We install and overhaul power transformers, and we build our own site equipment. Today a hired crew skids each transformer through the works, and we want a battery-powered driverless transfer cart that drives under the load pallet, lifts it and takes it away.

1. Carry 120 t. The load's centre of mass will lie within 100 mm of the cart's middle, in any direction.
2. Fit our pallets: 4,000 mm clear between the legs, and a flat steel underside 680 mm above the floor that bears on the whole deck. Raise the feet at least 30 mm off the floor within a minute, and set them down again.
3. Be no longer than 8 m, to suit the parking bays.
4. Travel ahead and sideways and turn on the spot. When loaded, travel at 15 m/min or more, and change from ahead to sideways at a stand within 10 s.
5. Run indoors on level concrete that is up to 10 mm out of flat under the cart, without overloading any wheel.
6. Work an 8-hour shift on one charge, with 2 hours of loaded travel in it. Recharge within 4 hours from our 400 V, 32 A five-pin IEC 60309 supply.
7. Be driven by radio or follow tape on the floor, with status and settings shown on the cart.
8. Protect people on every side. Stop within 150 mm from full loaded speed. Safety functions to EN ISO 13849-1, PL d.
9. If power fails under a pallet, let us set the load down and draw the cart out, with nobody going underneath.
10. Be liftable by our 25 t workshop crane. Wheels, drives and lifting gear must come out as exchange units, with wear parts from stock ranges.
11. We need 12 a year. This is a premium product: reliability comes before purchase price, but we have no budget for special tooling.

---

**What the pallet and the floor dictate**

1. *Height and load.* I allow 20 t for the cart, so 140 t stands on the floor. The top is 640 mm high when lowered and the stroke is 100 mm. The cart travels empty at 15 mm of stroke, which leaves 25 mm under the pallet, and loaded at 85 mm. Each piston can then float 15 mm either way.

2. *Twelve wheels in six units.* The units stand at x = ±1,230 mm and y = 0 and ±2,220 mm. Each wheel carries 140 / 12 = 11.7 t, which is 87 % of the 13.4 t rating of a 400 × 300 mm polyurethane wheel. Four such units would put 17.5 t on each wheel. Larger wheels don't fit: these already sweep a radius of 595 mm, and the webs stand 610 mm from the unit's axis.

3. *The wheel units do the lifting.* A separate lifting deck on a fixed chassis would put two load-bearing frames into 640 mm. Screw jacks in the units would hold position, not force. A 10 mm hollow would then unload a unit, as the springs give only 2 mm. Hydraulic cylinders can share their oil.

**Keeping 120 t shared on a bad floor**

4. *Three circuits.* The six cylinders are linked in pairs (1+2, 3+5, 4+6), so the body stands on three points. The cylinders carry the load and about 15.7 t of cart: 135.7 t × 9.81 / 6 = 222 kN each, or 144 bar on a 140 mm bore. A load centre 100 mm off in the worst direction gives about 161 bar. The controller bars travel above 165 bar, where a wheel reaches its full rating.

5. *Rocker.* Each wheel pair rocks ±3.5° on two 80 mm pins of 42CrMo4, so a cross slope doesn't load one wheel alone. A pin bends most at its 70 mm seat: 127 kN × 30 mm gives about 114 MPa. It turns in a stock bronze bush, whose 7.5 mm flange is sunk 2.9 mm into the beam, as only 5 mm lie between beam and carrier.

6. *Separate paths for weight and side load.* The piston bears on a spherical thrust bearing, so it can tilt. Four 70 mm guide rods take the side loads, each in two stock composite bushes that need no grease. At the drives' peak, 50.7 kN at the floor × 0.547 m / 4 = 6.9 kN m per rod, or about 208 MPa in heat-treated 42CrMo4. The lower bush then takes 12.7 kN × 238 / 59 = 51 kN, or 15 MPa on its 70 × 50 mm.

**Driving and turning under load**

7. *Wheel drive.* Eight wheels are driven. Each 9.55 N m motor works through 70:1 and 3:1 at 92 %, which gives 1.85 kN m. Eight of them push with 74 kN, while rolling takes about 21 kN (140 t × 9.81 × 0.015). The planetary gearbox sees 615 N m of its rated 1,100, and the drives hold it to 1,750 of its 1,980 peak. The pinion has its own needle bearings, and the wheel turns on a fixed axle, so the gearbox carries torque only. The more heavily loaded taper bearing takes about 72 kN of its static 390. The axle's bearing seat bends with 18 kN m, or 138 MPa.

8. *Swivel.* Each unit turns ±135° on a slewing ring. I estimate 15.3 kN m to turn one on the spot when loaded. The four driven units run their two wheels against each other: 7.6 kN m rated, 20.8 peak. Steering motors there would add eight gearmotors for a six-second job. The two idle units have two steering gearmotors each: 14.8 kN m rated, 20.7 peak. All of them therefore use overload during a loaded swivel.

9. *Lines through the swivel.* Oil enters the piston through a rotary union, so no hose follows the stroke. The five cables of a unit are laced into a band that winds like a clock spring in a closed pan.

**A body that is also the cabinet**

10. *Welded box.* A 25 mm S355 deck lies on 20 mm webs, with 15 mm skins and 12 mm floors. Two box beams run lengthwise and carry power, signal and oil lines at three levels. The webs are half-lapped, so they locate each other without a large jig. The seats of the slewing rings are faced after welding, because welding warps them.

11. *Energy and oil.* A 96 V, 600 Ah lithium iron phosphate pack lies under the middle hatch and the hydraulic power pack under the front one. The pump gives 19 L/min. Full stroke needs 6 × 1.54 = 9.2 L, or 29 s.

**People around it, and a dead cart under a pallet**

12. *Stopping.* Four scanners keep 600 mm clear on all sides. There are also corner lasers, contact edges at both ends and a stop button on every door. A stop cuts torque, sets the brakes and shuts the oil valves. Under a pallet, where the scanners' fields are narrowed, speed is held to 0.15 m/s. The cart then stops in 31 mm, within the 51 mm that the bumper can give. Loaded, the same limit holds, as the pallet's legs stand about 140 mm away, inside the fields.

13. *Recovery.* A pull handle behind the control door lowers the load at about 1.1 mm/s without power. An outside 24 V battery lifts the brakes, and two tow lugs at either end take 6.5 t shackles.

**Making, at 12 a year without special tooling**

- Deck, skins, webs, floors: laser-cut S355, welded. Two webs are also bent. Hatches: laser-cut S355, laid in loose.
- Doors, pockets: laser-cut and folded DC01, painted. Panels: flat DC01. Stop-button cups: S235 tube, 108 × 2 mm, welded to laser-cut DC01 floors.
- Mounting plates: laser-cut and tapped S235.
- Seats, trays, carriers, cheeks, beams, gear cases: flame-cut S355, milled and bored.
- Axles, pistons, guide rods, rocker pins: turned 42CrMo4. Hubs: turned C45. Barrels: turned S355. Glands: turned ductile iron.
- Gears: hobbed and case-hardened 16MnCr5, but acetal for the encoders' pinions.
- Mats, arch guards, bumper caps: cut from rubber sheet. Bumpers and their rails: cut from extruded profiles.
- Bought: wheels, bearings, bushes, slewing rings, gearmotors, seals, valves, pump, battery, drives, sensors.

**Assembly and service**

1. Weld the body upside down on its deck, face the seats, then paint.
2. Build each unit from the lower carrier outward: cylinder, rocker, axles, gears, wheels, then the tray with its ring.
3. Raise the units into the bays and bolt them through the deck. Fit the unions and cable bands through the lids' openings.
4. Fit the power pack, mounting plates and harness. Lower the battery in last.
5. Hang the doors, fit covers and bumpers, lay the hatches and mats.

For service, the crane sets the body on four bought 12 t stands before a complete unit comes out below. They stand 600 mm high, where the box beams cross the end webs, so a unit 556 mm high passes under the skirt. Each bears about 5 t, or 10.5 t if two take it all.

**Check against the brief**

| Need | Verdict |
|---|---|
| 120 t, centre 100 mm off | Met by calculation at a steady pace: about 161 of 165 bar. The brief surge in a hard stop is to be tested, but first worked out: 0.72 m/s² acts like 73 mm more offset per metre of the load centre's height, which can pass 165 bar. How high does it lie? The wheels' maker must then allow the peak |
| 4,000 mm between legs | Met: 3,721 mm over the guards' screws |
| 680 mm underside | Met: 655 mm when travelling empty |
| Feet 30 mm clear | To be tested: 43 mm after the springs, less up to 10 mm of floor and the squash of mats and treads. If under 30 mm is left, the 85 mm travel stroke must rise |
| Lift within a minute | Met: 29 s. Its weight sets the load down again, in a time to be tested |
| 8 m long | Met: 7,190 mm over the bumpers |
| Ahead, sideways, on the spot | Met in layout: every unit turns ±135° |
| 15 m/min loaded | Missed for now: the drives reach 16.7 m/min, but the limit under a pallet is 9 until the pallet has scanners |
| Ahead to sideways in 10 s | 6 s at 15°/s. To be tested, as tread scrub is an estimate |
| Floor 10 mm out of flat | Met: 15 mm of float each way |
| 8-hour shift | To be tested: 2 h at an estimated 200 A, and about 84 Ah for controls, from 600 Ah. The 116 Ah left must cover lifts, swivels and empty travel |
| 4-hour charge | Met on paper: 600 Ah / 210 A = 2.9 h, plus the final taper |
| Radio, tape, display | Met: receiver, tape readers, touchscreen |
| Stop within 150 mm | Met by calculation: 28 mm in 0.1 s, then 54 mm at 0.72 m/s², so 82 mm |
| People safe on every side | Missed for now, then to be tested: scanners cover all sides of the bare cart, but contact edges only the ends, so sideways travel under a pallet relies on narrowed fields, which end at its legs. Four more scanners must hang at the pallet's outer corners, wired into the stop circuit, to keep 600 mm clear round the load |
| PL d | To be tested: the whole chain needs validation, once each function's category, MTTFD and diagnostic coverage are worked out |
| Recovery | Not yet shown, and to be tested under load. Handle and lugs lie behind the end doors: how far do your pallets overhang these? If they are out of reach from outside, handle, brake release and tow slings must be led out to the pallet's edge. With its wheels across, the cart skids out with an estimated 120 kN, close to the 128 kN of two shackles. If a trial pull shows more, lugs and shackles must grow |
| 25 t crane | About 20 to 21 t, to be weighed. It hangs from four 11 t hoist rings under a spreader, for which about 4 t of the crane's capacity remain |
| Exchange units | Met: a wheel unit comes out whole |
| Stock wear parts | Missed in part: wheels, bearings, bushes and seals are stock, but gears are made to drawing. May the gears stay, with spares in store? |
| No special tooling | Missed for now: the profiles of bumper and rail may need dies. A stock bumper with its own rail and at least 51 mm of give behind its switch must replace ours. The stop-button cups are welded from tube, as spun ones would need a former |
| Cost | Not costed |

Weak spots that I accept: at 120 t the load centre may lie only 135 mm to one side, the gear cases run 30 mm above the floor, and turning on the spot wears the treads.

**Blind beside a loaded pallet**

The model that follows doesn't yet have the pallet's scanners or the stock bumper and rail. Both hold up release. For the scanners, the pallets' outline, a bracket for each corner and a plug to the cart have to be worked out. The bumper has to be chosen by its maker's curve of force over travel, and must fit into the 73 mm between the skirt's lower edge and the doors.

design.py (build123d, millimetres) builds the pieces and their assembly, and ends with product, the parts list, where each made piece names the folder of its shop programs. Its other words: bodies: what moves as one, the first standing still; joins: how the copies of a body hold; joints: a tree, each at 0 in the pose drawn; stops: copies that meet at the end of a range; couples: gears, screws, belts and cables; rolls: how it runs on the floor; cables: drawn only; order: each copy with the way it comes from, and how far; show: about six seconds of the product at work; along: threaded on before the wire is fixed; carries: the load of its use; yearly: how many are made in a year; spec: the ratings, loads, sizes and flows of such a product; drives: what moves each axis; tools: tool points with their payload. Part 1 of 6:

FILE: design.py
"""120 t under-pallet transfer vehicle: a welded body on six lifting, swivelling two-wheel units."""
import math
from collections import defaultdict

from build123d import *


# ---------------------------------------------------------------- body
WIDTH = 3700
LENGTH = 7000
SKIRT_Z, DECK_Z = 100, 620
DECK_T, SKIN_T, WEB_T, FLOOR_T, MAT_T = 25, 15, 20, 12, 20
HALF_W, HALF_L = WIDTH / 2, LENGTH / 2
INNER_W, INNER_L = HALF_W - SKIN_T, HALF_L - SKIN_T
WEB_TOP, WEB_FOOT = DECK_Z - DECK_T, SKIRT_Z + FLOOR_T
UNIT_X, UNIT_Y = 1230, HALF_L - 1280
UNIT_ROWS = (-UNIT_Y, 0, UNIT_Y)
BAY = 610  # from a unit's axis to the webs round it
BEAM_IN, BEAM_OUT = 440, UNIT_X - BAY - WEB_T / 2  # the webs of a box beam
DUCT_X = (BEAM_IN + BEAM_OUT) / 2
END_WEB, CRANK_WEB, MID_WEB = UNIT_Y + BAY + WEB_T / 2, UNIT_Y - BAY - WEB_T / 2, BAY + WEB_T / 2
ROOM_Y = (CRANK_WEB + MID_WEB) / 2  # middle of a side compartment, where the deck panels meet
CABINET = HALF_L - END_WEB - WEB_T / 2  # depth of the end cabinets
CRANK_X, CRANK_ANGLE, CRANK_R = 1560, 38, 60  # the web turns aside to clear the fans
LAP_PLAY = 3  # in the half-lap slots of the webs, for plate up to 1.3 over size (EN 10029); the welds close it
FLOOR_LIP = 3  # a side floor runs on past its webs, and covers their cut edges
POWER_Z, SIGNAL_Z, TOP_RUN_Z = 220, 380, 581  # levels of the power, signal and oil lines
DUCT_HOLE, TOP_NOTCH, BEAM_NOTCH = 120, (140, 45), 260
HOSE_LANES = (DUCT_X + 30, DUCT_X - 30)
HAND_HOLE, DUCT_COVER, DUCT_COVER_SCREWS = (110, 300), (140, 380), [(0, 170), (0, -170)]  # under each cell of the box beams
MANHOLE, MANHOLE_COVER = (620, 720), (700, 800)  # under each of the two centre cells that have no hatch
MANHOLE_SCREWS = [(x, y) for x in (-330, 0, 330) for y in (-380, 0, 380) if x or y]
TOW_T, TOW_EYE_AT, TOW_EYE_R, TOW_HOLE = 25, (110, 240), 45, 32  # behind each door, for a 6.5 t shackle: from the end, and height
TOW_WINDOW, TOW_WINDOW_R, TOW_WINDOW_AT, LINER_T = (310, 260), 60, (345, 360), 3  # the harness passes a lug's plate here: from the end, and height
WINDOW_RUN_Z = 460  # cables that run under the deck come down to this level for that window
DRAIN_D, DRAIN_Y, DRIVER_HOLE = 20, 560, 25  # in the battery's well; in the deck over the drive plates' screws
BAY_RUN_X, BAY_PITCH, LOW_RUN_Z = 740, 20, TOP_RUN_Z - 21  # motor cables along the wheel bays; bus cables pass under the hoses
BUS_LANES = [BAY_RUN_X - 58 + 10 * row for row in range(3)]
HATCH, HATCH_GAP, LID_D, LID_EYES_AT, LIFTING_THREAD = (886, 1176), 2, 400, 140, 16  # under the mats, with threads for DIN 580 eye bolts
MATS, MAT_GAP = (2, 4), 4
NOTCH_W, NOTCH_DEEP, NOTCH_Z, NOTCH_T, NOTCH_R, NOTCH_CAP_T = 125, 110, (170, 560), 8, 12, 10
BOSS_D, BOSS_H = 28, 20  # under the mounting plates
EDGE_BREAK = 0.5  # at 45 degrees, on the cut edges that a hand meets, where a piece is too large to tumble

# ---------------------------------------------------------------- ends: x across, y above the floor, z outward
DOOR_X, DOOR_Z, DOOR_T, DOOR_GAP = (390, 1645), (173, 573), 2.5, 3
DOOR_W, DOOR_H = DOOR_X[1] - DOOR_X[0], DOOR_Z[1] - DOOR_Z[0]
DOOR_MID = (sum(DOOR_X) / 2, sum(DOOR_Z) / 2)
DOOR_STOP, DOOR_OPENING = (DOOR_W + 30, DOOR_H + 30, 6), (DOOR_W - 32, DOOR_H - 32)  # a rebate all round
DOOR_SEAL = (10, 15)  # width, and free height, of which the shut door leaves 12.5
DOOR_SWING, TONGUE_PLAY = 183, 0.6
DOOR_CLAMP_AT, DOOR_CLAMP, DOOR_LEAD_XS, DOOR_LEAD_DEEP = (1593, 372), (56, 20, 26), [6 * (3.5 - k) for k in range(8)], 20
HINGE, HINGE_T, KNUCKLE, HINGE_Z, HINGE_HOLES = 75, 4, 14, (288, 454), (23, 22)
HINGE_X = DOOR_X[1] + DOOR_GAP / 2
LOCK_AT, LOCK, LOCK_CUT, LOCK_SCREWS, LOCK_SPINDLE, TONGUE = (470, 372), (38, 162, 8), (24, 124), 72, 48, 78
SIGNAL_AT, SIGNAL_PLATE, SIGNAL_SCREWS, SIGNAL_CUT = (1436, 455), (272, 138), (248, 120), (222, 114)
LAMP_X, LAMP_D, LAMP_HOLE = -65, 80, 64
STOP_X, CUP_D, CUP_DEEP, CUP_T, MUSHROOM_D, BUTTON_HOLE = 51, 104, 42, 2, 60, 22.5  # the cup's wall is a stock tube, 108 x 2
LIGHT_AT, LIGHT_BEZEL, LIGHT_WINDOW, LIGHT_SCREWS = (628, 440), (150, 152), (114, 118), (126, 130)
LENS_D, LENS_PITCH, LENS_SCREWS, LIGHT_SUNK, LIGHT_DEEP = 44, 50, (4, 94, 0), 26, 70
RECESS_AT, RECESS, RECESS_DEEP, RECESS_TILT, RECESS_T = (978, 413), (496, 252), 34, 9, 1.5
SCREEN_X, SCREEN, SCREEN_CUT, SCREEN_SCREWS, GLASS = -44, (320, 232, 9), (290, 196), (306, 150), (246, 168)
BUTTON_X, BUTTON_YS, KEY_SWITCH_Y = 172, (82, 40, -2), -84
FLAP_AT, FLAP, FLAP_CUT = (1510, 310), (160, 136, 1), (120, 96)
PANEL_T, PANEL_Z, PANEL, PANEL_SCREWS, PANEL_CUT = 3, 374, (560, 374), (512, 344), (470, 340)
PANEL_CUT_Z = PANEL_Z + 9
POCKET_AT, POCKET, POCKET_T, POCKET_LIP, POCKET_SCREWS = (102, 5), (200, 162, 130), 2, (250, 216), (220, 194)
ISOLATOR_X, ISOLATOR_HOLE = -30, 32
INLET_FLANGE, INLET_SCREWS, INLET_HOLE = (75, 75, 6), (60, 60), 56  # IEC 60309 inlet, 32 A 3P+N+E, in the rear pocket
SPEAKER_AT, SPEAKER, SPEAKER_SCREWS, SPEAKER_HOLE = (-133, -2), 128, (108, 108), 100
GAUGE_AT, GAUGE, GAUGE_CUT = (-136, 153), (128, 40), (118, 30)
GUARD_AT, GUARD_W, GUARD_LONG, GUARD_BOX, GUARD_HIGH, GUARD_T = (1800, 447), 84, 200, 100, 55, 3
GUARD_SCREWS, EYE_D, EYE_SCREWS = (42, 160), 36, 32
NOTCH_HOLE_D, NOTCH_HOLE_DEEP = 25, 69
JUNCTION_AT, JUNCTION_SCREWS = (1768, 226), 13
BUMPER_Z, BUMPER_LONG, BUMPER_H, BUMPER_OUT, BUMPER_WALL, BUMPER_CAP_T = 135, 3620, 68, 95, 7, 10
RAIL_H, RAIL_DEEP, RAIL_T, RAIL_LIP, RAIL_PLAY = 60, 16, 3, 9, 0.4
RAIL_SCREWS = [(k - 3.5) * 480 for k in range(8)]
# Loaded, it travels at 1 km/h and stops in 82 (0.1 s, then 0.72 m/s2); the scanners keep 600 clear on all four sides.
# Under a pallet, where their fields are narrowed, the drives hold it to 0.15 m/s: it stops in 31, and the hollow behind the switch gives 51.
EDGE_STRIP, EDGE_AT, EDGE_RIB = (14, 9), 77, 3  # the switch in the bumper's nose
SCANNER_AT, SCANNER_FLANGE, SCANNER_SCREWS, SCANNER_HOLE = (1740, 250), (130, 130, 4), (110, 110), 112  # under each corner: x, and from the end

# ---------------------------------------------------------------- sides: x along, y above the floor, z outward
COVER_AT, COVER, COVER_INSET = (HALF_L - 635, 297), (590, 376), 30
COVER_SCREWS = [(x * (COVER[0] / 2 - COVER_INSET), y) for x, y in ((-1, 168), (0, 168), (1, 168), (-1, 12), (1, 12), (-1, -138), (1, -138))]
COVER_WINDOWS, COVER_WINDOW_H = ((115, 230), (-145, 160)), 250  # centre and width
COVER_FAN_AT = (COVER_WINDOWS[0][0], 10)  # in the two rear covers: one blows into the chargers' cabinet and one out of it
STRIP_AT, STRIP, STRIP_SCREWS, STRIP_SLOT = (HALF_L - 748, 577), (610, 56), [(x, y) for x in (290, -150) for y in (20, -20)], (240, 24)
ARCH_OUTSIDE = [(322, SKIRT_Z), (322, 287), (197, 413)]  # half outlines, from the skirt up
ARCH_INSIDE = [(232, SKIRT_Z), (205, 230), (112, 284)]
ARCH_CUT = [(262, SKIRT_Z), (262, 262), (160, 360)]
ARCH_SCREWS, ARCH_T = [(0, 387), *((s * x, z) for s in (1, -1) for x, z in ((167, 387), (289, 272), (289, 158)))], 6
VENT_AT, VENT, VENT_WINDOW = (1200, 302), (1240, 396), (1130, 316)
VENT_SCREWS = [(x, y) for x in (-594, -200, 200, 594) for y in (-178, 180)]
FAN_XS, FAN_Y, FAN_D, FAN_DEEP, FAN_HOLE, GRILLE_D, FAN_SCREWS = (440, 210), 63, 172, 51, 150, 186, 162
LOUVRES, LOUVRE = [(x, y) for x in (-440, -280) for y in range(-100, 101, 25)], (130, 10)

# ---------------------------------------------------------------- swivel: about the unit's axis, all
SWIVEL_RANGE, STROKE = 135, 100
GROUND_OFF, TOOLING_HOLE = 1, 9  # thick plates are ground flat to 1 under their stock size; holes that hold a piece on the mill
SEAT_D, SEAT_BORE, SEAT_T, SEAT_ARM = 800, 380, 39, 300
SEAT_Z = WEB_TOP - SEAT_T
SEAT_STOCK, SEAT_FACE_D, SPIGOT_PLAY = 6, 744, 0.2  # the ring's face is sunk by the stock, which leaves a spigot in the ring's bore
# Tapped through deck and seat as one, 70 deep, for 11 t swivel hoist rings under a spreader: two of the four bear the empty vehicle.
HOIST_THREAD, HOIST_POINTS = 36, [(0, 520), (0, -520)]
CHANNEL_YS, CHANNEL = (-84, 0), (48, 28)  # for the cables, and for the hose
SLEW_MODULE, SLEW_TEETH, SLEW_PINION_TEETH = 6, 120, 20
SLEW_BORE, SLEW_RACE, SLEW_H, SLEW_STEP, SLEW_BALL = 440, 570, 60, 10, 30
SLEW_OUTER_BOLTS, SLEW_INNER_BOLTS = (24, 650, 7.5), (16, 490, 11.25)  # count, circle, first angle
SLEW_DOWELS, SLEW_ACCESS, ACCESS_HOLE = (2, SLEW_INNER_BOLTS[1], 0), (2, SLEW_INNER_BOLTS[1], 135), 36  # the swivel brings each inner screw under an access hole
DOWEL_FLOAT = 1  # a dowel's room each way along its slot, in a tray or a gear case
SLEW_CENTRES = SLEW_MODULE * (SLEW_TEETH + SLEW_PINION_TEETH) / 2
ENCODER_ANGLE, ENCODER_LOBE = 45, 110
TRAY_D, TRAY_T, TRAY_LOBE, TRAY_NOSE, TRAY_EYE, TRAY_SLOT, TRAY_SLOT_Y = 600, 39, (204, 520), (80, 575), 120, (100, 50), 192
TRAY_TOP = SEAT_Z - SLEW_H - SLEW_STEP
TRAY_Z = TRAY_TOP - TRAY_T
STOP_PIN_D, STOP_PIN_R, STOP_PIN_LONG = 60, 565, 145
STOP_PIN_ANGLE = SWIVEL_RANGE + math.degrees(math.asin((TRAY_NOSE[0] + STOP_PIN_D) / 2 / STOP_PIN_R))
PROXIMITY, PROXIMITY_D = [(303, 50), (337, 41)], 18  # centre and limit sensor: radius, angle
TARGETS = [PROXIMITY[0], *((PROXIMITY[1][0], PROXIMITY[1][1] + s * (SWIVEL_RANGE - 5)) for s in (1, -1))]
ENCODER_PILOT, ENCODER_BOLTS, ENCODER_SHAFT, ENCODER_FLAT = 40, (3, 72, 90), 12, 5
ENCODER_PINION_W, ENCODER_HUB = 24, (44, 16)
SLEW_PINION_Z = TRAY_TOP + 13
HUB_BOX_AT, HUB_BOX, HUB_BOX_SCREWS = (-130, 0), (40, 150, 22), 66

# ---------------------------------------------------------------- a swivel's cable loop, all
# Five cables, laced into an upright band, lie like a clock spring between a fixed drum and the wall of a pan that turns with the tray.
# Pan and union stay shut them off from all else that moves. 1.35 m of the band is free: it winds or unwinds 160 degrees before a bend is down to five diameters.
BAND = (14, 43)  # thickness, height
PAN_D, PAN_EYE, PAN_T, PAN_EXIT, LOOP_GAP = 372, 80, 2, 120, 2  # the gap lies between what turns and what stands
PAN_FOOT, PAN_FEET, PAN_TAP = (18, 33), [(160, 0), (0, 140), (-160, 0), (0, -140)], 18
PAN_Z = TRAY_TOP + PAN_FOOT[1]
LOOP_Z, STAY_Z = PAN_Z + PAN_T, WEB_TOP - CHANNEL[1]
LOOP_H, WALL_R = STAY_Z - LOOP_GAP - LOOP_Z, PAN_D / 2 - PAN_T
DRUM_D, DRUM_WALL, VANE_OFF, LOOP_LANE = 127, 3, 12.5, 16  # the vane stands off centre, so the band can turn upright inside it
PAN_WALL, PAN_FENCE, LOOP_VANE = (WALL_R, 180, 359.8), (WALL_R - LOOP_LANE - PAN_T, 20, 275), (DRUM_D / 2 + VANE_OFF, -150, 230)  # rolled: inside radius, first angle, arc
STAY_T, STAY_EARS, STAY_EAR_W, STAY_POCKET, STAY_WINDOW, UNION_SQUARE = 3, (4, 430, 60), 26, 30, 100, 50
BAND_CLAMP_X, BAND_CLAMP, BAND_CLAMP_FOOT, BAND_CLAMP_SCREWS = -100, (20, 74, 20), 5, 31
PAN_FOOT_SHAPE = dict(outside=[PAN_FOOT])

# ---------------------------------------------------------------- lift, all
WHEEL_D, WHEEL_W, TREAD, TRACK = 400, 300, 25, 820
AXLE_Z = WHEEL_D / 2
CARRIER = (268, 370, 140)
CARRIER_Z = AXLE_Z - CARRIER[2] / 2
CARRIER_TOP = CARRIER_Z + CARRIER[2]
RUN, PRESS, SNUG = 0.05, 0.04, 0.02  # on the shaft's diameter: play of a running fit, interference of a press fit, play of a locating fit
BUSH_PRESS, HEAVY_PRESS = 0.05, 0.06  # a bronze bush; a steel pin
ROD_RUN, BUSH_RUN = 0.1, 0.1  # under the bores of stock bushes, which are about nominal once pressed in; 20 um of chrome leave a rod 0.06 under
RODS, ROD_D, ROD_FOOT, ROD_HEAD, ROD_BOLTS, ROD_TAP = (170, 264), 70, 36, (112, 20), (6, 92, 0), 24
CARRIER_TOOLING = [(s * 118, s * y) for s in (1, -1) for y in (-50, 8)]
ROD_WIPER, GUIDE_BUSH, GUIDE_SUNK = (80, 7), (ROD_D, 75, 50), 24  # the lower wiper is sunk, as the rods end there when the body is raised
SPRING, SPRING_DISCS, SPRING_H = (125, 71, 8), 2, 21.6  # fitted height; 21.8 free, 19.5 under the rated load
UPPER, UPPER_LOBE, UPPER_NOTCH_R, UPPER_TOOLING = (246, 300, 49), 66, 18, (140, 100)
UPPER_Z = TRAY_Z - SPRING_H - UPPER[2]
HANGERS, HANGER, HANGER_THREAD, HANGER_HEAD = [(0, 110), (0, -110)], (16, 60), (12, 18), (24, 10)  # ISO 7379: they hang the upper carrier from the tray
THRUST, THRUST_SUNK, THRUST_WAY = (40, 105, 32), 6, 42  # GE40-AW: the upper carrier tilts on the piston, so the rods alone take the side loads
SUPPORT_RING, CIRCLIP_T, CIRCLIP_GROOVE, TILT_PLAY = (THRUST[0], 50, 2.5), 1.75, (37.5, 1.85), 0.5  # DIN 988; DIN 471 40 x 1.75
THRUST_Z, CIRCLIP_Z = UPPER_Z + THRUST_SUNK - THRUST[2], UPPER_Z + UPPER[2] + SUPPORT_RING[2] + TILT_PLAY
CYLINDER_BORE, PISTON_ROD, PISTON_H, PISTON_SPIGOT, OIL_WAY = 140, 110, 45, 84, 19.2
BAND_RUN, METAL_GAP = 0.1, 0.6  # piston and rod run on their bands and touch no metal
BARREL_D, BARREL_HOLE, BARREL_PILOT, BARREL_FLANGE, BARREL_FLOOR, BARREL_Z = 172, 176, (180, 10), (220, 25), 30, 105
BARREL_LONG = CARRIER_TOP + BARREL_FLANGE[1] - BARREL_Z
PISTON_Z = BARREL_Z + BARREL_FLOOR
GLAND_SPIGOT, GLAND_T = BARREL_LONG - BARREL_FLOOR - PISTON_H - STROKE, 35
CYLINDER_BOLTS = (12, 200, 15)
PISTON_SEAL, PISTON_SEAL_Z, SEAL_ROOM, WIPER, LIP_SQUEEZE = (125, 12), 6, 1, (120, 7), 0.5
GUIDE_BAND, GUIDE_BAND_Z, GLAND_BAND, GLAND_BAND_Z, BAND_ROOM = (137, 15), 25, (113, 25), 9, 0.2
OIL_PORT, SMALL_PORT = (20.96, 1.814, 38), (13.16, 1.337, 12)  # G1/2 and G1/4, ISO 228: diameter, pitch, length
HOSE_NUT, HOSE_END_LONG, HOSE_END_BORE = 19, 57, 7  # ISO 8434-1, 10 L
STROKE_SENSOR_AT, STROKE_HOLE, STROKE_MAGNET, MAGNET_SPACER, SPACER_SUNK = (116, 56), 14, (22, 8), 18, 8  # the spacer holds the magnet 10 off the steel
STROKE_ZONES = (51, 275, 63.5)  # along the sensor's rod: null zone, measuring length, dead zone
# "cones" are the long lead-ins that seals pass over: (diameter, 0 at its lower end or 1 at its upper): (depth, length)
ROD_SHAPE = dict(outside=[(ROD_D - ROD_RUN, TRAY_Z - ROD_FOOT), (ROD_D - SNUG, TRAY_T), ROD_HEAD], cones={(ROD_D - ROD_RUN, 0): (2, 6)})
BARREL_SHAPE = dict(outside=[(BARREL_D, BARREL_LONG - BARREL_FLANGE[1] - BARREL_PILOT[1] + 1), (BARREL_PILOT[0] - 0.1, BARREL_PILOT[1] - 1), BARREL_FLANGE],
                    inside=[(0, BARREL_FLOOR), (CYLINDER_BORE, BARREL_LONG - BARREL_FLOOR)], cones={(CYLINDER_BORE, 1): (2, 6)})
PISTON_SHAPE = dict(outside=[(CYLINDER_BORE - METAL_GAP, PISTON_H), (PISTON_ROD - BAND_RUN, THRUST_Z - PISTON_Z - PISTON_H), (THRUST[0] - RUN, PISTON_SPIGOT)],
                    inside=[(100, 3), (OIL_WAY, THRUST_Z + PISTON_SPIGOT - PISTON_Z - 3)], cones={(PISTON_ROD - BAND_RUN, 1): (2.5, 7)},
                    grooves=[(PISTON_SEAL_Z, PISTON_SEAL[1] + SEAL_ROOM, PISTON_SEAL[0]), (GUIDE_BAND_Z, GUIDE_BAND[1] + BAND_ROOM, GUIDE_BAND[0]),
                             (CIRCLIP_Z - PISTON_Z, CIRCLIP_GROOVE[1], CIRCLIP_GROOVE[0])])
GLAND_SHAPE = dict(outside=[(CYLINDER_BORE - RUN, GLAND_SPIGOT), (BARREL_FLANGE[0], GLAND_T)], inside=[(PISTON_ROD + METAL_GAP, GLAND_SPIGOT + GLAND_T - WIPER[1]), WIPER],
                   inner_groove=(GLAND_BAND_Z, GLAND_BAND[1] + BAND_ROOM, GLAND_BAND[0]))
VENT_R, VENT_D, VENT_Z, BREATHER_THREAD = 64, 5, GLAND_SPIGOT + GLAND_T / 2, (10, 1, 10)  # the room over the piston breathes through a filter, M10 x 1
STOP_PIN_SHAPE = dict(outside=[(STOP_PIN_D, STOP_PIN_LONG)])
BOSS_SHAPE = dict(outside=[(BOSS_D, BOSS_H)])

# ---------------------------------------------------------------- rocker and wheel: z along the axle, outward
CHEEK_X, CHEEK_T = 138, 49
CHEEK_FACE = CHEEK_X + CHEEK_T
ROCK_RANGE = round(math.degrees(math.asin(CHEEK_X / math.hypot(CARRIER[0] / 2, CARRIER[2] / 2)) - math.atan(CARRIER[0] / CARRIER[2])), 1)
BEAM_H, BEAM_T, BEAM_Y, BEAM_BOLTS, DOWEL, BEAM_TOOLING = 200, 50, 215, (-80, -44, 44, 80), (20, 40), [(90, 0), (-90, 0)]
PIN_D, PIN_SEAT, NIPPLE_TAP = 80, (70, 80), 10
BUSH_D, BUSH_LONG, BUSH_FLANGE, BUSH_OUT, GREASE_WAY = 95, 60, (105, 7.5), 4.6, 4  # the flange is sunk in its beam, and stands out toward the carrier
PIN_Y = CARRIER[1] / 2 - PIN_SEAT[1]
PIN_THREAD, PIN_GRIP, PIN_BORE = 12, 25, 20  # a screw down the pin's middle holds its shoulder on the carrier; the bore vents the seat
PIN_TAP = PIN_Y - BARREL_HOLE / 2  # through the seat's floor into the barrel's hole
PIN_SHAPE = dict(outside=[(PIN_SEAT[0] + HEAVY_PRESS, PIN_SEAT[1]), (PIN_D - BUSH_RUN, BUSH_LONG)])
BUSH_SHAPE = dict(outside=[BUSH_FLANGE, (BUSH_D + BUSH_PRESS, BUSH_LONG - BUSH_FLANGE[1])], inside=[(PIN_D, BUSH_LONG)])
MODULE, GEAR_TEETH, IDLER_TEETH, PINION_TEETH, GEAR_W, BACKLASH = 5, 57, 30, 19, 40, 0.3
IDLER_AT = MODULE * (GEAR_TEETH + IDLER_TEETH) / 2
MOTOR_AT = IDLER_AT + MODULE * (IDLER_TEETH + PINION_TEETH) / 2
CASE_RS, CASE_RIM, CASE_DEEP, CASE_H = (170, 92), 20, 46, 64
CASE_PLUG, CASE_DOWEL = (250, 66), (10, 30)
CHEEK_CORNERS = [(MOTOR_AT + 76, 76, 24), (-BEAM_Y - 10, 85, 20)]
GEAR_X = CHEEK_FACE + (CASE_DEEP - GEAR_W) / 2
GEAR_SEAT, WHEEL_X = (192, 5), (TRACK - WHEEL_W) / 2
HUB_X, HUB_END = GEAR_X + GEAR_W - GEAR_SEAT[1], WHEEL_X + WHEEL_W - 10
HUB_NECK, HUB_D = 240, 220
BEARING, BEARING_CUP_W, BEARING_XS = (110, 170, 38), 29, (310, 490)  # 32022 X; the cups' backs
CUP_SEAT = BEARING[1] - 0.05  # P7, as the outer rings turn under the load
# The rated load bends an axle's root with 27 kN m; its sixteen screws keep the flange shut to 50.
AXLE_FLANGE, AXLE_SEAT, AXLE_SEAT_RELIEF, AXLE_BOLTS, AXLE_LAND = (186, 30), 10, (100, 1), (16, 160, 11.25), 130
AXLE_PLAY = 0.12  # of its flange in the cheek's milled seat
AXLE_THREAD, LOCK_NUT = (105, 2), (140, 18)  # KM21 thread
GEAR_BOLTS, CAP_BOLTS, WHEEL_KEY = (12, 216, 0), (8, 195, 22.5), (50, 28, 100, 17)  # DIN 6885: width, height, length, depth in the hub
HUB_SEAL, CASE_SEAL, CASE_LIP = (AXLE_LAND, 180, 15), (HUB_NECK, 270, 15), 250  # DIN 3760
HUB_SEAL_BACK, CAP_GAP = 262, 0.3  # the hub ends short of the wheel, so that the cap clamps the wheel
IDLER_PIN_D, IDLER_PIN_SEAT, IDLER_PIN_TIP, IDLER_BUSH, IDLER_BOSS = 40, 22, 12, (44, 40), (70, 2.8)
AXLE_SHAPE = dict(outside=[(AXLE_FLANGE[0] - AXLE_PLAY, AXLE_FLANGE[1]), (AXLE_LAND, BEARING_XS[0] - BEARING[2] - CHEEK_FACE + AXLE_SEAT - AXLE_FLANGE[1]),
                           (BEARING[0] - SNUG, BEARING_XS[1] - BEARING_XS[0] + 2 * BEARING[2] - 1), (AXLE_THREAD[0], LOCK_NUT[1] + 3)], cones={(AXLE_LAND, 1): (2.75, 8)})
HUB_SHAPE = dict(outside=[(GEAR_SEAT[0] - RUN, GEAR_SEAT[1]), (HUB_NECK, WHEEL_X - GEAR_X - GEAR_W), (HUB_D - RUN, HUB_END - CAP_GAP - WHEEL_X)], cones={(HUB_NECK, 1): (3.5, 10)},
                 inside=[(HUB_SEAL[1], HUB_SEAL_BACK - HUB_X), (CUP_SEAT, BEARING_XS[0] - HUB_SEAL_BACK), (156, BEARING_XS[1] - BEARING_XS[0]), (CUP_SEAT, HUB_END - CAP_GAP - BEARING_XS[1])])
CAP_SPIGOT, CAP_T = 4, 12
CAP_SHAPE = dict(outside=[(CUP_SEAT - 0.1, CAP_SPIGOT), (260, CAP_T)], inside=[(150, CAP_SPIGOT + 1), (0, CAP_T - 1)])
IDLER_PIN_SHAPE = dict(outside=[(IDLER_PIN_D + PRESS, IDLER_PIN_SEAT), (IDLER_PIN_D - RUN, CASE_DEEP + IDLER_PIN_TIP - 1)])
# planetary gearbox of frame 180 with a servo motor of frame 130
GEARBOX, GEARBOX_FLANGE_T, GEARBOX_PILOT, GEARBOX_BOLTS, GEARBOX_TAP, GEARBOX_HOLE = 180, 16, (160, 15), (4, 215, 45), 27, 100
SHAFT_D, SPLINE, SPLINE_ROOM, SHAFT_COLLAR, SHAFT_END = 46, (8, 54, 9), 0.2, (65, 18), 97  # ISO 14, 8 x 46 x 54: count, diameter, width
PINION_HUB, PINION_SCREW_Z = (80, GEAR_X - CHEEK_X - SHAFT_COLLAR[1]), 27.5
NEEDLE, NEEDLE_RUN, NEEDLE_SHOULDER = (70, 85, 25), 0.06, 76  # NK 70/25 on each side of a drive pinion, so that its gearbox bears torque only
NEEDLE_SEAT = (NEEDLE[1] - PRESS, NEEDLE[2])  # pressed in, the bearing closes by 0.03
PINION_CAP_D, PINION_CAP_FLANGE, PINION_CAP_BOLTS, PINION_FLOAT = 100, (136, 14), (4, 118, 45), 0.3
MOTOR, BRAKE_LONG, MOTOR_ENCODER = 130, 48, (90, 34)
OUTPUT_STAGE, INPUT_STAGE_D, BEVEL_AT = (176, 150), 140, 270  # a steering gearbox has a bevel stage, so its motor lies level
# "input" is the motor's frame on the gearbox's flange; the motor's face and its shaft's tip lie "gearbox" and "tip" behind that frame's origin.
# The drives hold each gearbox to 1750 N m, and a wheel's brake puts 840 N m through it.
WHEEL_DRIVE = dict(ratio=70, input=Pos(), gearbox=230, tip=81, motor=190, newton_metres=9.55, efficiency=0.92, overload=2.75)
STEER_DRIVE = dict(ratio=200, input=Location(Plane((0, 0, -BEVEL_AT), x_dir=(0, 1, 0), z_dir=(1, 0, 0))), gearbox=90, tip=14, motor=150, newton_metres=7, efficiency=0.88, overload=1.4)


def tip_diameter(module, teeth):
    return module * (teeth + 2)


JOURNAL, CASE_LID = NEEDLE[0] - NEEDLE_RUN, CASE_H - CASE_DEEP
GEAR_SHAPE = dict(outside=[(tip_diameter(MODULE, GEAR_TEETH), GEAR_W)], inside=[(GEAR_SEAT[0], GEAR_W)])
IDLER_SHAPE = dict(outside=[IDLER_BOSS, (tip_diameter(MODULE, IDLER_TEETH), GEAR_W), IDLER_BOSS], inside=[(IDLER_BUSH[0], GEAR_W + 2 * IDLER_BOSS[1])])
PINION_TAIL = (CASE_DEEP - GEAR_W) / 2 + NEEDLE[2] - PINION_FLOAT
PINION_SHAPE = dict(outside=[(JOURNAL, PINION_HUB[1]), (tip_diameter(MODULE, PINION_TEETH), GEAR_W), (JOURNAL, PINION_TAIL)], inside=[(SHAFT_D, PINION_HUB[1] + GEAR_W + PINION_TAIL)])
PINION_CAP_SHAPE = dict(outside=[(PINION_CAP_D - SNUG, CASE_LID), PINION_CAP_FLANGE], inside=[NEEDLE_SEAT, (0, CASE_LID + PINION_CAP_FLANGE[1] - NEEDLE[2])])
STEER_PINION_SHAPE = dict(outside=[PINION_HUB, (tip_diameter(SLEW_MODULE, SLEW_PINION_TEETH), GEAR_W)], inside=[(SHAFT_D, PINION_HUB[1] + GEAR_W)])
ENCODER_PINION_SHAPE = dict(outside=[(tip_diameter(SLEW_MODULE, SLEW_PINION_TEETH), ENCODER_PINION_W), ENCODER_HUB], inside=[(ENCODER_SHAFT, ENCODER_PINION_W + ENCODER_HUB[1])])

# ---------------------------------------------------------------- electrics and hydraulics, all
MOUNT_T, FOOT, FOOT_T, SOCKET_H = 6, 14, 3, 10
DEVICES = {  # length, width, height, sockets in a row, rows
    "Safety IO block": (70, 250, 36, 2, 6), "Main fuse": (130, 50, 50, 2, 1), "Main contactor": (110, 80, 90, 4, 2), "Control fuse": (70, 50, 60, 2, 1),
    "Mains breaker": (72, 90, 70, 2, 1), "Precharge unit": (100, 60, 40, 2, 1), "Bus bar block": (200, 90, 50, 5, 2), "Pump inverter": (220, 150, 90, 4, 1),
    "DC converter": (200, 100, 50, 2, 1), "Motion controller": (200, 130, 70, 8, 3), "Safety controller": (140, 100, 90, 5, 2), "Safety relay": (140, 100, 90, 5, 2),
    "Radio receiver": (120, 90, 45, 4, 1), "Terminal strip": (260, 50, 45, 10, 1), "Charger": (480, 280, 140, 4, 1), "Servo drive": (200, 130, 62, 8, 1),
    "Brake relay": (120, 70, 50, 4, 1)}
CABINET_PLATE, CABINET_PLATE_AT, CABINET_BOSSES = (940, 340), (1150, 372), (900, 300)
IO_AT = (385, 0)
POWER_LAYOUT = [("Safety IO block", IO_AT), ("Main fuse", (-340, 90)), ("Main contactor", (-330, -70)), ("Precharge unit", (-110, -100)),
                ("Control fuse", (-110, -18)), ("Bus bar block", (-80, 80)), ("Pump inverter", (195, 70)), ("DC converter", (190, -100))]
CONTROL_LAYOUT = [("Safety IO block", IO_AT), ("Motion controller", (190, -70)), ("Safety controller", (210, 90)), ("Radio receiver", (-40, -95)),
                  ("Terminal strip", (-280, -100)), ("Safety relay", (-330, 70))]
CHARGER_LAYOUT = [("Safety IO block", IO_AT), ("Charger", (-40, 0)), ("Mains breaker", (-375, 0))]
DRIVE_PLATE, DRIVE_PLATE_X, DRIVE_BOSSES = (800, 360), 1500, (760, 320)
DRIVE_LAYOUT = [("Servo drive", (-250, -70)), ("Servo drive", (250, -70)), ("Bus bar block", (0, 105)), ("Servo drive", (0, -70)), ("Brake relay", (250, 105))]
BOARD, BOARD_AT, BOARD_HOLES = (160, 100, 1.6), (-130, 80), [(x, y) for x in (-75, 0, 75) for y in (-45, 45)]
CIRCUITS = 3  # units 1 and 2, units 3 and 5, units 4 and 6
VALVE_PLUGS, BOARD_SUPPLY, BOARD_COMMAND = [(16 * k, -31) for k in range(-CIRCUITS, CIRCUITS + 1) if k], (0, 15), (0, 34)
BATTERY, BATTERY_FOOT, PACK_BASE = (750, 1000, 420), (40, 10), (840, 1000, 8)
FLOOR_RAIL, FLOOR_RAIL_SCREWS = (48, 1100, 20), (796, 800)  # under the battery and the power pack
TANK, TANK_AT, TANK_SCREWS = (280, 520, 300), (-190, 170), (306, 320)
PUMP_MOTOR, PUMP_AT, PUMP_AXIS, PUMP_SCREWS = (200, 330), (180, 280), 112, (230, 140)
MANIFOLD, MANIFOLD_AT, MANIFOLD_SCREWS = (440, 130, 120), (0, -330), (466, 90)
MANIFOLD_PORTS = (50, 110, 170)
HAND_VALVES, HAND_VALVE_SCREWS, HAND_VALVE_NOSE = (120, 80, 55), (96, 56), 40  # flanged to the manifold
PULL_AT, PULL_POST, PULL_THREAD = (-480, 170, 290), (60, 8), 16  # their handle, behind the control door: x, from the end, and height
RELEASE_AT, RELEASE, RELEASE_SCREWS = (-800, 170), (200, 90, 60), 80  # the brake release beside it
TAPE_SENSOR, TAPE_SCREWS, TAPE_HOLE, ANTENNA_X, ANTENNA_HOLE = (190, 46, 30), 80, 20, -300, 16.5
EARTH_AT, MAINS_CABLE, PULL_CABLE = (-220, 300), 17, 7
BATTERY_LEAD, FEEDER, MOTOR_CABLE, DRIVE_LEAD, ENCODER_CABLE, BUS_CABLE, LEAD, THIN_LEAD, HOSE, SUCTION_HOSE = 20, 20, 14, 10, 7, 8, 5, 4, 15, 25
MOTOR_ENTRIES, SENSOR_ENTRIES, ENTRY_T, ENTRY_SQUEEZE = [(0, -14), (-16, -14)], [(24, 14), (32, 7), (38, -2)], 20, 0.6  # in a tray's slot
# Places in the holes on the centre line: the battery's two poles and its monitor, pump motor, blocking valve, seat valves, pressure sensors; at the rear, a charger's two leads.
BATTERY_WAYS, PUMP_WAY, BLOCKING_WAY = [(-24, -10), (24, -10), (0, 30)], (26, 32), (-26, 32)
VALVE_WAYS, GAUGE_WAYS = ([(8 * (k + 0.5), z) for k in range(-CIRCUITS, CIRCUITS)] for z in (-42, -30))
CHARGE_WAYS = [(24, -14), (24, 26)]
CABINET_FLOOR = INNER_L - END_WEB + WEB_T / 2

# ---------------------------------------------------------------- screws
PITCH = {3: 0.5, 4: 0.7, 5: 0.8, 6: 1, 8: 1.25, 10: 1.5, 12: 1.75, 16: 2, 20: 2.5, 36: 4}
CLEAR = {3: 3.4, 4: 4.5, 5: 5.5, 6: 6.6, 8: 9, 10: 11, 12: 13.5, 16: 17.5, 20: 22}
COUNTERBORE = {6: (11, 7), 8: (15, 9), 10: (18, 11), 16: (26, 17), 20: (33, 21)}
HEAD = {3: 5.5, 4: 7, 5: 8.5, 6: 10, 8: 13, 10: 16, 12: 18, 16: 24, 20: 30}
BUTTON_HEAD = {4: (7.6, 2.2), 5: (9.5, 2.75), 6: (10.5, 3.3), 8: (14, 4.4), 10: (17.5, 5.5)}
LEAD_IN, DRILL_POINT = 1, 140
UP, DOWN = (Align.CENTER, Align.CENTER, Align.MIN), (Align.CENTER, Align.CENTER, Align.MAX)
FLIP = Rot(180, 0, 0)


# ================================================================ patterns and features
def polar(radius, angle, x=0, y=0):
    return x + radius * math.cos(math.radians(angle)), y + radius * math.sin(math.radians(angle))


def bolt_circle(count, circle, first, at=(0, 0)):
    return [polar(circle / 2, first + 360 * k / count, *at) for k in range(count)]


def corners(size, at=(0, 0)):
    return [(at[0] + sx * size[0] / 2, at[1] + sy * size[1] / 2) for sx, sy in ((-1, -1), (1, -1), (1, 1), (-1, 1))]


def shifted(points, at):
    return [(x + at[0], y + at[1]) for x, y in points]


def both_sides(points):
    return [(s * x, y) for s in (1, -1) for x, y in points]


def arch(half):
    return [*half, *((-x, y) for x, y in reversed(half))]


def top(points, z):
    """Places on a face that looks up."""
    return [Pos(x, y, z) for x, y in points]


def under(points, z):
    """Places on a face that looks down."""
    return [Pos(x, y, z) * FLIP for x, y in points]


def facing(origin, normal):
    return Location(Plane(origin, z_dir=normal))


def round_holes(points, d):
    with Locations(*points):
        Circle(d / 2, mode=Mode.SUBTRACT)


def windows(points, size, radius=0):
    with Locations(*points):
        if radius:
            RectangleRounded(*size[:2], radius, mode=Mode.SUBTRACT)
        else:
            Rectangle(*size[:2], mode=Mode.SUBTRACT)


def revolved(points):
    """A solid of revolution about z from its half section (r, z)."""
    return Solid.revolve(Face(Wire.make_polygon([(r, 0, z) for r, z in points])), 360, Axis.Z)


def sink(places, section):
    cutter = revolved([(0, 0), *section, *([(0, section[-1][1])] if section[-1][0] else [])])
    with Locations(*places):
        add(cutter, mode=Mode.SUBTRACT)


def bore(places, d, depth):
    sink(places, [(d / 2, 0), (d / 2, -depth)])


def seat(places, d, depth):
    """A fitting bore with its lead-in."""
    sink(places, [(d / 2 + LEAD_IN, 0), (d / 2, -LEAD_IN), (d / 2, -depth)])


def dowel_slot(at, d, angle):
    """Fits a dowel across, and leaves it room along the angle."""
    with BuildSketch() as outline:
        with Locations(at):
            SlotCenterToCenter(2 * DOWEL_FLOAT, d, rotation=angle)
    return outline.sketch


def openings_of(face):
    """The rims of all that is larger than a screw hole."""
    return [wire for wire in face.inner_wires() if wire.length > math.pi * CLEAR[10]]


def break_edges(plate, seam_z=None):
    """Chamfers a flat piece's outline and openings on both faces. At seam_z the outline lies in a weld, and stays square."""
    faces = plate.faces().filter_by(Axis.Z)
    rims = [face.outer_wire() for face in faces if round(face.center().Z, 2) != seam_z] + [wire for face in faces for wire in openings_of(face)]
    chamfer([edge for wire in rims for edge in wire.edges()], EDGE_BREAK)


def point_length(d):
    return d / 2 / math.tan(math.radians(DRILL_POINT / 2))


def drilled(places, d, depth):
    sink(places, [(d / 2, 0), (d / 2, -depth), (0, -depth - point_length(d))])


def core_diameter(d):
    return round(d - PITCH[d] + 0.01, 1)


def tapped(places, d, depth):
    """A blind thread, drilled three pitches deeper."""
    core, floor = core_diameter(d), depth + 3 * PITCH[d]
    sink(places, [(d / 2, 0), (d / 2, -depth), (core / 2, -depth), (core / 2, -floor), (0, -floor - point_length(core))])


def counterbored(places, d, depth):
    wide, deep = COUNTERBORE[d]
    sink(places, [(wide / 2, 0), (wide / 2, -deep), (CLEAR[d] / 2, -deep), (CLEAR[d] / 2, -depth)])


def contour(shape, side):
    """The line (r, z) along the diameters and lengths of a turned shape's "outside" or "inside", with a lead-in on each outer corner."""
    steps, sign, points, z = shape.get(side, [(0, length_of(shape))]), 1 if side == "outside" else -1, [], 0
    for k, (d, long) in enumerate(steps):
        edges = []
        for end, other in enumerate((k - 1, k + 1)):
            step = sign * (d - steps[other][0]) / 2 if 0 <= other < len(steps) else LEAD_IN * 3
            size = min(LEAD_IN, step / 2, long / 4)
            plain = (0, 0) if step <= 0 or not d else (size, size) if step > 0.5 else (step, 2 * LEAD_IN)
            edges.append(shape.get("cones", {}).get((d, end), plain))
        (drop, start), (rise, end) = edges
        points += [(d / 2 - sign * drop, z), (d / 2, z + start)]
        z += long
        points += [(d / 2, z - end), (d / 2 - sign * rise, z)]
    return [p for p, q in zip(points, [*points[1:], (-1, -1)]) if math.dist(p, q) > 1e-6]


def length_of(shape):
    return sum(long for _, long in shape["outside"])


def half_section(shape):
    """The sketch that a turned piece is revolved from."""
    with BuildSketch(Plane.XZ) as section:
        Polygon(*contour(shape, "outside"), *reversed(contour(shape, "inside")), align=None)
        for z, wide, d in shape.get("grooves", []):
            with Locations((d / 2, z)):
                Rectangle(d, wide, align=Align.MIN, mode=Mode.SUBTRACT)
        if "inner_groove" in shape:
            z, wide, d = shape["inner_groove"]
            with Locations((0, z)):
                Rectangle(d / 2, wide, align=Align.MIN, mode=Mode.SUBTRACT)
    return section.sketch


def toothed(module, teeth, backlash=BACKLASH):
    """Involute outline, 20 degrees, with the root fillet that a hob leaves and a tooth on +x."""
    pitch, angle, corner = module * teeth / 2, math.radians(20), 0.2 * module
    base, tip, root, deep = pitch * math.cos(angle), pitch + module, pitch - 1.25 * module, 1.25 * module - corner
    involute = lambda r: math.degrees(math.tan(a := math.acos(min(base / r, 1))) - a)
    land = math.pi * module / 4 + backlash / 2 - deep * math.tan(angle) - corner / math.cos(angle)
    flank = []  # radius, and angle from the middle of the tooth
    for roll in (share * deep / math.tan(angle) for share in (0, 0.15, 0.35, 0.65, 1)):
        out = 1 + corner / math.hypot(roll, deep)
        flank.append((math.hypot(roll * out, pitch - deep * out), 180 / teeth - math.degrees(math.atan2(roll * out, pitch - deep * out) + (land - roll) / pitch)))
    for r in [flank[-1][0] + (tip - flank[-1][0]) * k / 4 for k in range(1, 5)]:
        flank.append((r, 90 / teeth - math.degrees(backlash / 2 / pitch) + involute(pitch) - involute(r)))
    foot, crest = flank[0][1], flank[-1][1]
    edges = []
    for k in range(teeth):
        at, onward = 360 * k / teeth, 360 * (k + 1) / teeth
        for s in (-1, 1):
            edges.append(Edge.make_spline([Vector(*polar(r, at + s * half)) for r, half in flank]))
        edges.append(Edge.make_three_point_arc(polar(tip, at - crest), polar(tip, at), polar(tip, at + crest)))
        edges.append(Edge.make_three_point_arc(polar(root, at + foot), polar(root, (at + onward) / 2), polar(root, onward - foot)))
    return Face(Wire(edges))


def tangent_angle(a, b):
    return math.degrees(math.atan2(b[1] - a[1], b[0] - a[0]) - math.acos((a[2] - b[2]) / math.dist(a[:2], b[:2])))


def belt(*circles):
    """The outline drawn tight round circles (x, y, r), given anticlockwise."""
    pairs = list(zip(circles, circles[1:] + circles[:1]))
    angles = [tangent_angle(a, b) for a, b in pairs]
    with BuildSketch() as outline:
        with BuildLine():
            for k, (a, b) in enumerate(pairs):
                Line(polar(a[2], angles[k], *a[:2]), polar(b[2], angles[k], *b[:2]))
                CenterArc(a[:2], a[2], angles[k - 1], (angles[k] - angles[k - 1]) % 360)
        make_face()
    return outline.sketch


def folded(t, radius, start, heading, *moves):
    """Section of a bent sheet along its middle line: a straight, a bend (degrees, left is +), a straight and so on."""
    at = start
    with BuildSketch() as section:
        with BuildLine():
            Line(polar(t / 2, heading + 90, *at), polar(t / 2, heading - 90, *at))
            for k, move in enumerate(moves):
                if k % 2 == 0:
                    end = polar(move, heading, *at)
                    for side in (90, -90):
                        Line(polar(t / 2, heading + side, *at), polar(t / 2, heading + side, *end))
                    at = end
                else:
                    side = math.copysign(90, move)
                    centre = polar(radius + t / 2, heading + side, *at)
                    for r in (radius, radius + t):
                        ThreePointArc(*[polar(r, heading - side + f * move, *centre) for f in (0, 0.5, 1)])
                    at, heading = polar(radius + t / 2, heading - side + move, *centre), heading + move
            Line(polar(t / 2, heading + 90, *at), polar(t / 2, heading - 90, *at))
        make_face()
    return section.sketch


def cover_sketch(size, screws, d, radius=4):
    with BuildSketch() as outline:
        RectangleRounded(*size[:2], radius)
        round_holes(screws, CLEAR[d])
    return outline.sketch


# ================================================================ welded body
def stay_ears(wide):
    """A cross with round ends, out to the screws of a union stay."""
    count, circle, first = STAY_EARS
    with BuildSketch() as outline:
        for k in range(count // 2):
            SlotCenterToCenter(circle, wide, rotation=first + 360 * k / count)
    return outline.sketch


def hoist_points(row):
    return [point for x in (UNIT_X, -UNIT_X) for point in shifted(HOIST_POINTS, (x, row))]


def deck_sketch(y0, y1, row):
    """A deck panel with the hatch and the two seats of one row of units."""
    with BuildSketch() as outline:
        with Locations((0, (y0 + y1) / 2)):
            Rectangle(2 * INNER_W, y1 - y0)
        windows([(0, row)], [v + 2 * HATCH_GAP for v in HATCH], 22)
        windows(both_sides([(HALF_W, HALF_L)]), (2 * NOTCH_W, 2 * NOTCH_DEEP))
        for x in (UNIT_X, -UNIT_X):
            round_holes([(x, row)], LID_D + 2 * HATCH_GAP)
            round_holes(bolt_circle(*SLEW_OUTER_BOLTS, (x, row)) + bolt_circle(*SLEW_ACCESS, (x, row)), ACCESS_HOLE)
            with Locations((x, row)):
                add(stay_ears(STAY_POCKET), mode=Mode.SUBTRACT)
        round_holes(hoist_points(row), HOIST_THREAD)
        for plate in corners((2 * DRIVE_PLATE_X, 2 * ROOM_Y)):
            round_holes(corners(DRIVE_BOSSES[::-1], plate), DRIVER_HOLE)
    return outline.sketch


def make_end_deck():
    with BuildPart() as deck:
        extrude(deck_sketch(ROOM_Y, INNER_L, UNIT_Y), DECK_T)
    return deck.part


def make_middle_deck():
    with BuildPart() as deck:
        extrude(deck_sketch(-ROOM_Y, ROOM_Y, 0), DECK_T)
    return deck.part

def make_hatch():
    with BuildPart() as hatch:
        with BuildSketch():
            RectangleRounded(*HATCH, 20)
            round_holes(corners([v - 240 for v in HATCH]), LIFTING_THREAD)
        extrude(amount=DECK_T)
    return hatch.part


def make_seat_lid():
    with BuildPart() as lid:
        with BuildSketch():
            Circle(LID_D / 2)
            round_holes(both_sides([(LID_EYES_AT, 0)]), LIFTING_THREAD)
        extrude(amount=DECK_T)
    return lid.part


def notch_cuts(half, deep):
    windows(both_sides([(half, DECK_Z)]), (2 * deep, 2 * (DECK_Z - NOTCH_Z[0])))


def side_sketch(start, end):
    """A length of the side."""
    with BuildSketch() as outline:
        with Locations((start, SKIRT_Z)):
            Rectangle(end - start, DECK_Z - SKIRT_Z, align=Align.MIN)
        notch_cuts(HALF_L, NOTCH_DEEP)
        for row in UNIT_ROWS:
            Polygon(*shifted(arch(ARCH_CUT), (row, 0)), align=None, mode=Mode.SUBTRACT)
            round_holes(shifted(ARCH_SCREWS, (row, 0)), 8)
        for x, wide in COVER_WINDOWS:
            windows([(COVER_AT[0] + x, COVER_AT[1] + 10)], (wide, COVER_WINDOW_H), 20)
        windows(both_sides([(VENT_AT[0], VENT_AT[1] + 3)]), VENT_WINDOW, 20)
        windows([(STRIP_AT[0], STRIP_AT[1] - 2)], STRIP_SLOT, 8)
        round_holes(shifted(COVER_SCREWS, COVER_AT) + both_sides(shifted(VENT_SCREWS, VENT_AT)), 8)
        round_holes(shifted(STRIP_SCREWS, STRIP_AT), 5)
    return outline.sketch


def make_middle_side_plate():
    with BuildPart() as plate:
        extrude(side_sketch(-ROOM_Y, ROOM_Y), SKIN_T)
        break_edges(plate)
    return plate.part


def make_end_side_plate():
    with BuildPart() as plate:
        extrude(side_sketch(ROOM_Y, HALF_L), SKIN_T)
        break_edges(plate)
    return plate.part


def hinge_screws(side):
    """side: 1 on the body's leaf, -1 on the door's."""
    return [(HINGE_X + side * HINGE_HOLES[0], z + s * HINGE_HOLES[1]) for z in HINGE_Z for s in (1, -1)]


def make_end_plate():
    with BuildPart() as plate:
        with BuildSketch():
            with Locations((0, SKIRT_Z)):
                Rectangle(2 * INNER_W, DECK_Z - SKIRT_Z, align=(Align.CENTER, Align.MIN))
            notch_cuts(HALF_W, NOTCH_W)
            windows(both_sides([DOOR_MID]), (DOOR_W + 2 * DOOR_GAP, DOOR_H + 2 * DOOR_GAP))
            windows([(0, PANEL_CUT_Z)], PANEL_CUT, 10)
            round_holes(corners(PANEL_SCREWS, (0, PANEL_Z)), 8)
            round_holes(both_sides(hinge_screws(1)) + [(x, BUMPER_Z) for x in RAIL_SCREWS], 6)
        extrude(amount=SKIN_T)
        break_edges(plate)
    return plate.part


WEB_H, WEB_MID = WEB_TOP - WEB_FOOT, (WEB_TOP + WEB_FOOT) / 2
CROSS_DUCTS = [(x, z) for x in (-DUCT_X, 0, DUCT_X) for z in (POWER_Z, SIGNAL_Z)]
LONG_DUCTS = both_sides([(ROOM_Y, POWER_Z), (ROOM_Y, SIGNAL_Z)])


def cross_web_cuts():
    """Half-laps for the long webs, and the ways for power, signal and oil lines."""
    with BuildSketch() as cuts:
        with Locations(*both_sides([(BEAM_IN, WEB_FOOT), (BEAM_OUT, WEB_FOOT)])):
            Rectangle(WEB_T + LAP_PLAY, WEB_H)
        with Locations(*CROSS_DUCTS):
            Circle(DUCT_HOLE / 2)
        with Locations(*both_sides([(DUCT_X, WEB_TOP), (BAY_RUN_X, WEB_TOP)])):
            RectangleRounded(TOP_NOTCH[0], 2 * TOP_NOTCH[1], 15)
    return cuts.sketch


def make_cross_web():
    with BuildPart() as web:
        with BuildSketch():
            with Locations((0, WEB_MID)):
                Rectangle(2 * INNER_W, WEB_H)
            add(cross_web_cuts(), mode=Mode.SUBTRACT)
        extrude(amount=WEB_T)
    return web.part


CRANK_LEG = (INNER_W - CRANK_X - (CRANK_R + WEB_T) * math.sin(math.radians(CRANK_ANGLE))) / math.cos(math.radians(CRANK_ANGLE))


def make_cranked_web():
    with BuildPart() as web:
        half = folded(WEB_T, CRANK_R, (0, WEB_T / 2), 0, CRANK_X, CRANK_ANGLE, CRANK_LEG)
        extrude(Plane.XZ.offset(-WEB_TOP) * half, WEB_H, dir=(0, -1, 0))
        mirror(about=Plane.YZ)
        extrude(cross_web_cuts(), WEB_T, mode=Mode.SUBTRACT)
    return web.part


def make_long_web():
    with BuildPart() as web:
        with BuildSketch():
            with Locations((0, WEB_MID)):
                Rectangle(2 * END_WEB + WEB_T, WEB_H)
            windows(both_sides([(y, WEB_TOP) for y in (END_WEB, CRANK_WEB, MID_WEB)]), (WEB_T + LAP_PLAY, WEB_H))
            windows([(y, WEB_TOP) for y in UNIT_ROWS], (BEAM_NOTCH, 2 * TOP_NOTCH[1]), 15)
            round_holes(LONG_DUCTS, DUCT_HOLE)
        extrude(amount=WEB_T)
    return web.part


HAND_HOLES = both_sides([(DUCT_X, y) for y in (*UNIT_ROWS, -ROOM_Y, ROOM_Y)])
MANHOLES = [(0, -ROOM_Y), (0, ROOM_Y)]


def make_centre_floor():
    with BuildPart() as floor:
        with BuildSketch():
            Rectangle(2 * BEAM_OUT + WEB_T, 2 * END_WEB - WEB_T)
            windows(HAND_HOLES, HAND_HOLE, 50)
            round_holes([point for at in HAND_HOLES for point in shifted(DUCT_COVER_SCREWS, at)], 8)
            windows(MANHOLES, MANHOLE, 100)
            round_holes([point for at in MANHOLES for point in shifted(MANHOLE_SCREWS, at)], 8)
            round_holes([(0, DRAIN_Y), (0, -DRAIN_Y)], DRAIN_D)
        extrude(amount=FLOOR_T)
        break_edges(floor, seam_z=FLOOR_T)
    return floor.part


def make_duct_cover():
    with BuildPart() as cover:
        extrude(cover_sketch(DUCT_COVER, DUCT_COVER_SCREWS, 8, 20), PANEL_T)
        break_edges(cover)
    return cover.part


def make_manhole_cover():
    with BuildPart() as cover:
        extrude(cover_sketch(MANHOLE_COVER, MANHOLE_SCREWS, 8, 20), PANEL_T)
        break_edges(cover)
    return cover.part


def make_side_floor():
    inner, near, far = BEAM_OUT + WEB_T / 2, MID_WEB - WEB_T / 2 - FLOOR_LIP, CRANK_WEB + WEB_T / 2 + FLOOR_LIP
    knee = CRANK_X + (CRANK_R - FLOOR_LIP) * math.tan(math.radians(CRANK_ANGLE / 2))
    with BuildPart() as floor:
        with BuildSketch():
            Polygon((inner, near), (INNER_W, near), (INNER_W, far + (INNER_W - knee) * math.tan(math.radians(CRANK_ANGLE))), (knee, far), (inner, far), align=None)
        extrude(amount=FLOOR_T)
        break_edges(floor)
    return floor.part


def on_cabinet_floor(x, from_end):
    return x, from_end - SKIN_T - CABINET_FLOOR / 2


def make_cabinet_floor():
    with BuildPart() as floor:
        with BuildSketch():
            Rectangle(2 * INNER_W, CABINET_FLOOR)
            round_holes([(0, 0)], TAPE_HOLE)
            round_holes([(ANTENNA_X, 0)], ANTENNA_HOLE)
            round_holes(both_sides([(TAPE_SCREWS, 0)]), 6)
            round_holes(both_sides([on_cabinet_floor(*SCANNER_AT)]), SCANNER_HOLE)
            round_holes(both_sides(corners(SCANNER_SCREWS, on_cabinet_floor(*SCANNER_AT))), 6)
            round_holes(shifted(both_sides([(RELEASE_SCREWS, 0)]), on_cabinet_floor(*RELEASE_AT)), CLEAR[8])
        extrude(amount=FLOOR_T)
        break_edges(floor, seam_z=FLOOR_T)
    return floor.part


def on_tow_lug(from_end, z):
    return CABINET - from_end, z - WEB_FOOT


def make_tow_lug():
    """Carries an outer long web on through the cabinet at full height, and with it the deck's overhang; x = 0 is the cross web.
    Its eye bears 64 kN; the empty vehicle rolls with 6 and slides askew with 120, on two."""
    eye = on_tow_lug(*TOW_EYE_AT)
    shoulder, front = polar(TOW_EYE_R, 45, *eye), polar(TOW_EYE_R, 0, *eye)
    with BuildPart() as lug:
        with BuildSketch():
            with BuildLine():
                Polyline(shoulder, polar(TOW_EYE_R, 135, *shoulder), (eye[0], WEB_H), (0, WEB_H), (0, 0), (front[0], 0), front)
                CenterArc(eye, TOW_EYE_R, 0, 45)
            make_face()
            round_holes([eye], TOW_HOLE)
            windows([on_tow_lug(*TOW_WINDOW_AT)], TOW_WINDOW, TOW_WINDOW_R)
        extrude(amount=TOW_T)
    return lug.part


def make_handle_post():
    (wide, t), high = PULL_POST, PULL_AT[2] - WEB_FOOT
    with BuildPart() as post:
        with BuildSketch():
            Rectangle(wide, high, align=(Align.CENTER, Align.MAX))
            Circle(wide / 2)
            round_holes([(0, 0)], CLEAR[PULL_THREAD])
        extrude(amount=t)
    return post.part


def junction_screws():
    return shifted(both_sides([(JUNCTION_SCREWS, 0)]), JUNCTION_AT)


NOTCH_LIPS = [(HALF_W - NOTCH_W, -SKIN_T), (INNER_W, -NOTCH_DEEP)]  # x and z of a wall's two upright edges in the notch


def make_right_notch_wall():
    x = HALF_W - NOTCH_W
    with BuildPart() as wall:
        section = folded(NOTCH_T, NOTCH_R, (x - NOTCH_T / 2, -SKIN_T), -90, NOTCH_DEEP - SKIN_T - NOTCH_R, 90, NOTCH_W - SKIN_T - NOTCH_R)
        extrude(Plane.XZ.offset(-NOTCH_Z[0]) * section, WEB_TOP - NOTCH_Z[0], dir=(0, 1, 0))
        chamfer([wall.edges().sort_by_distance((across, WEB_MID, z))[0] for across, z in NOTCH_LIPS], EDGE_BREAK)
        bore([facing((x, GUARD_AT[1], -NOTCH_HOLE_DEEP), (1, 0, 0))], NOTCH_HOLE_D, NOTCH_T)
        bore(top(corners(GUARD_SCREWS, GUARD_AT), -NOTCH_DEEP), 8, NOTCH_T)
        bore(top(junction_screws(), -NOTCH_DEEP), 5, NOTCH_T)
    return wall.part


def make_left_notch_wall():
    with BuildPart() as wall:
        add(mirror(make_right_notch_wall(), Plane.YZ, mode=Mode.PRIVATE))
    return wall.part


NOTCH_CAP = (NOTCH_W - SKIN_T + NOTCH_T, NOTCH_DEEP - SKIN_T + NOTCH_T)


def make_notch_cap():
    with BuildPart() as cap:
        with BuildSketch():
            Rectangle(*NOTCH_CAP)
        extrude(amount=NOTCH_CAP_T)
    return cap.part
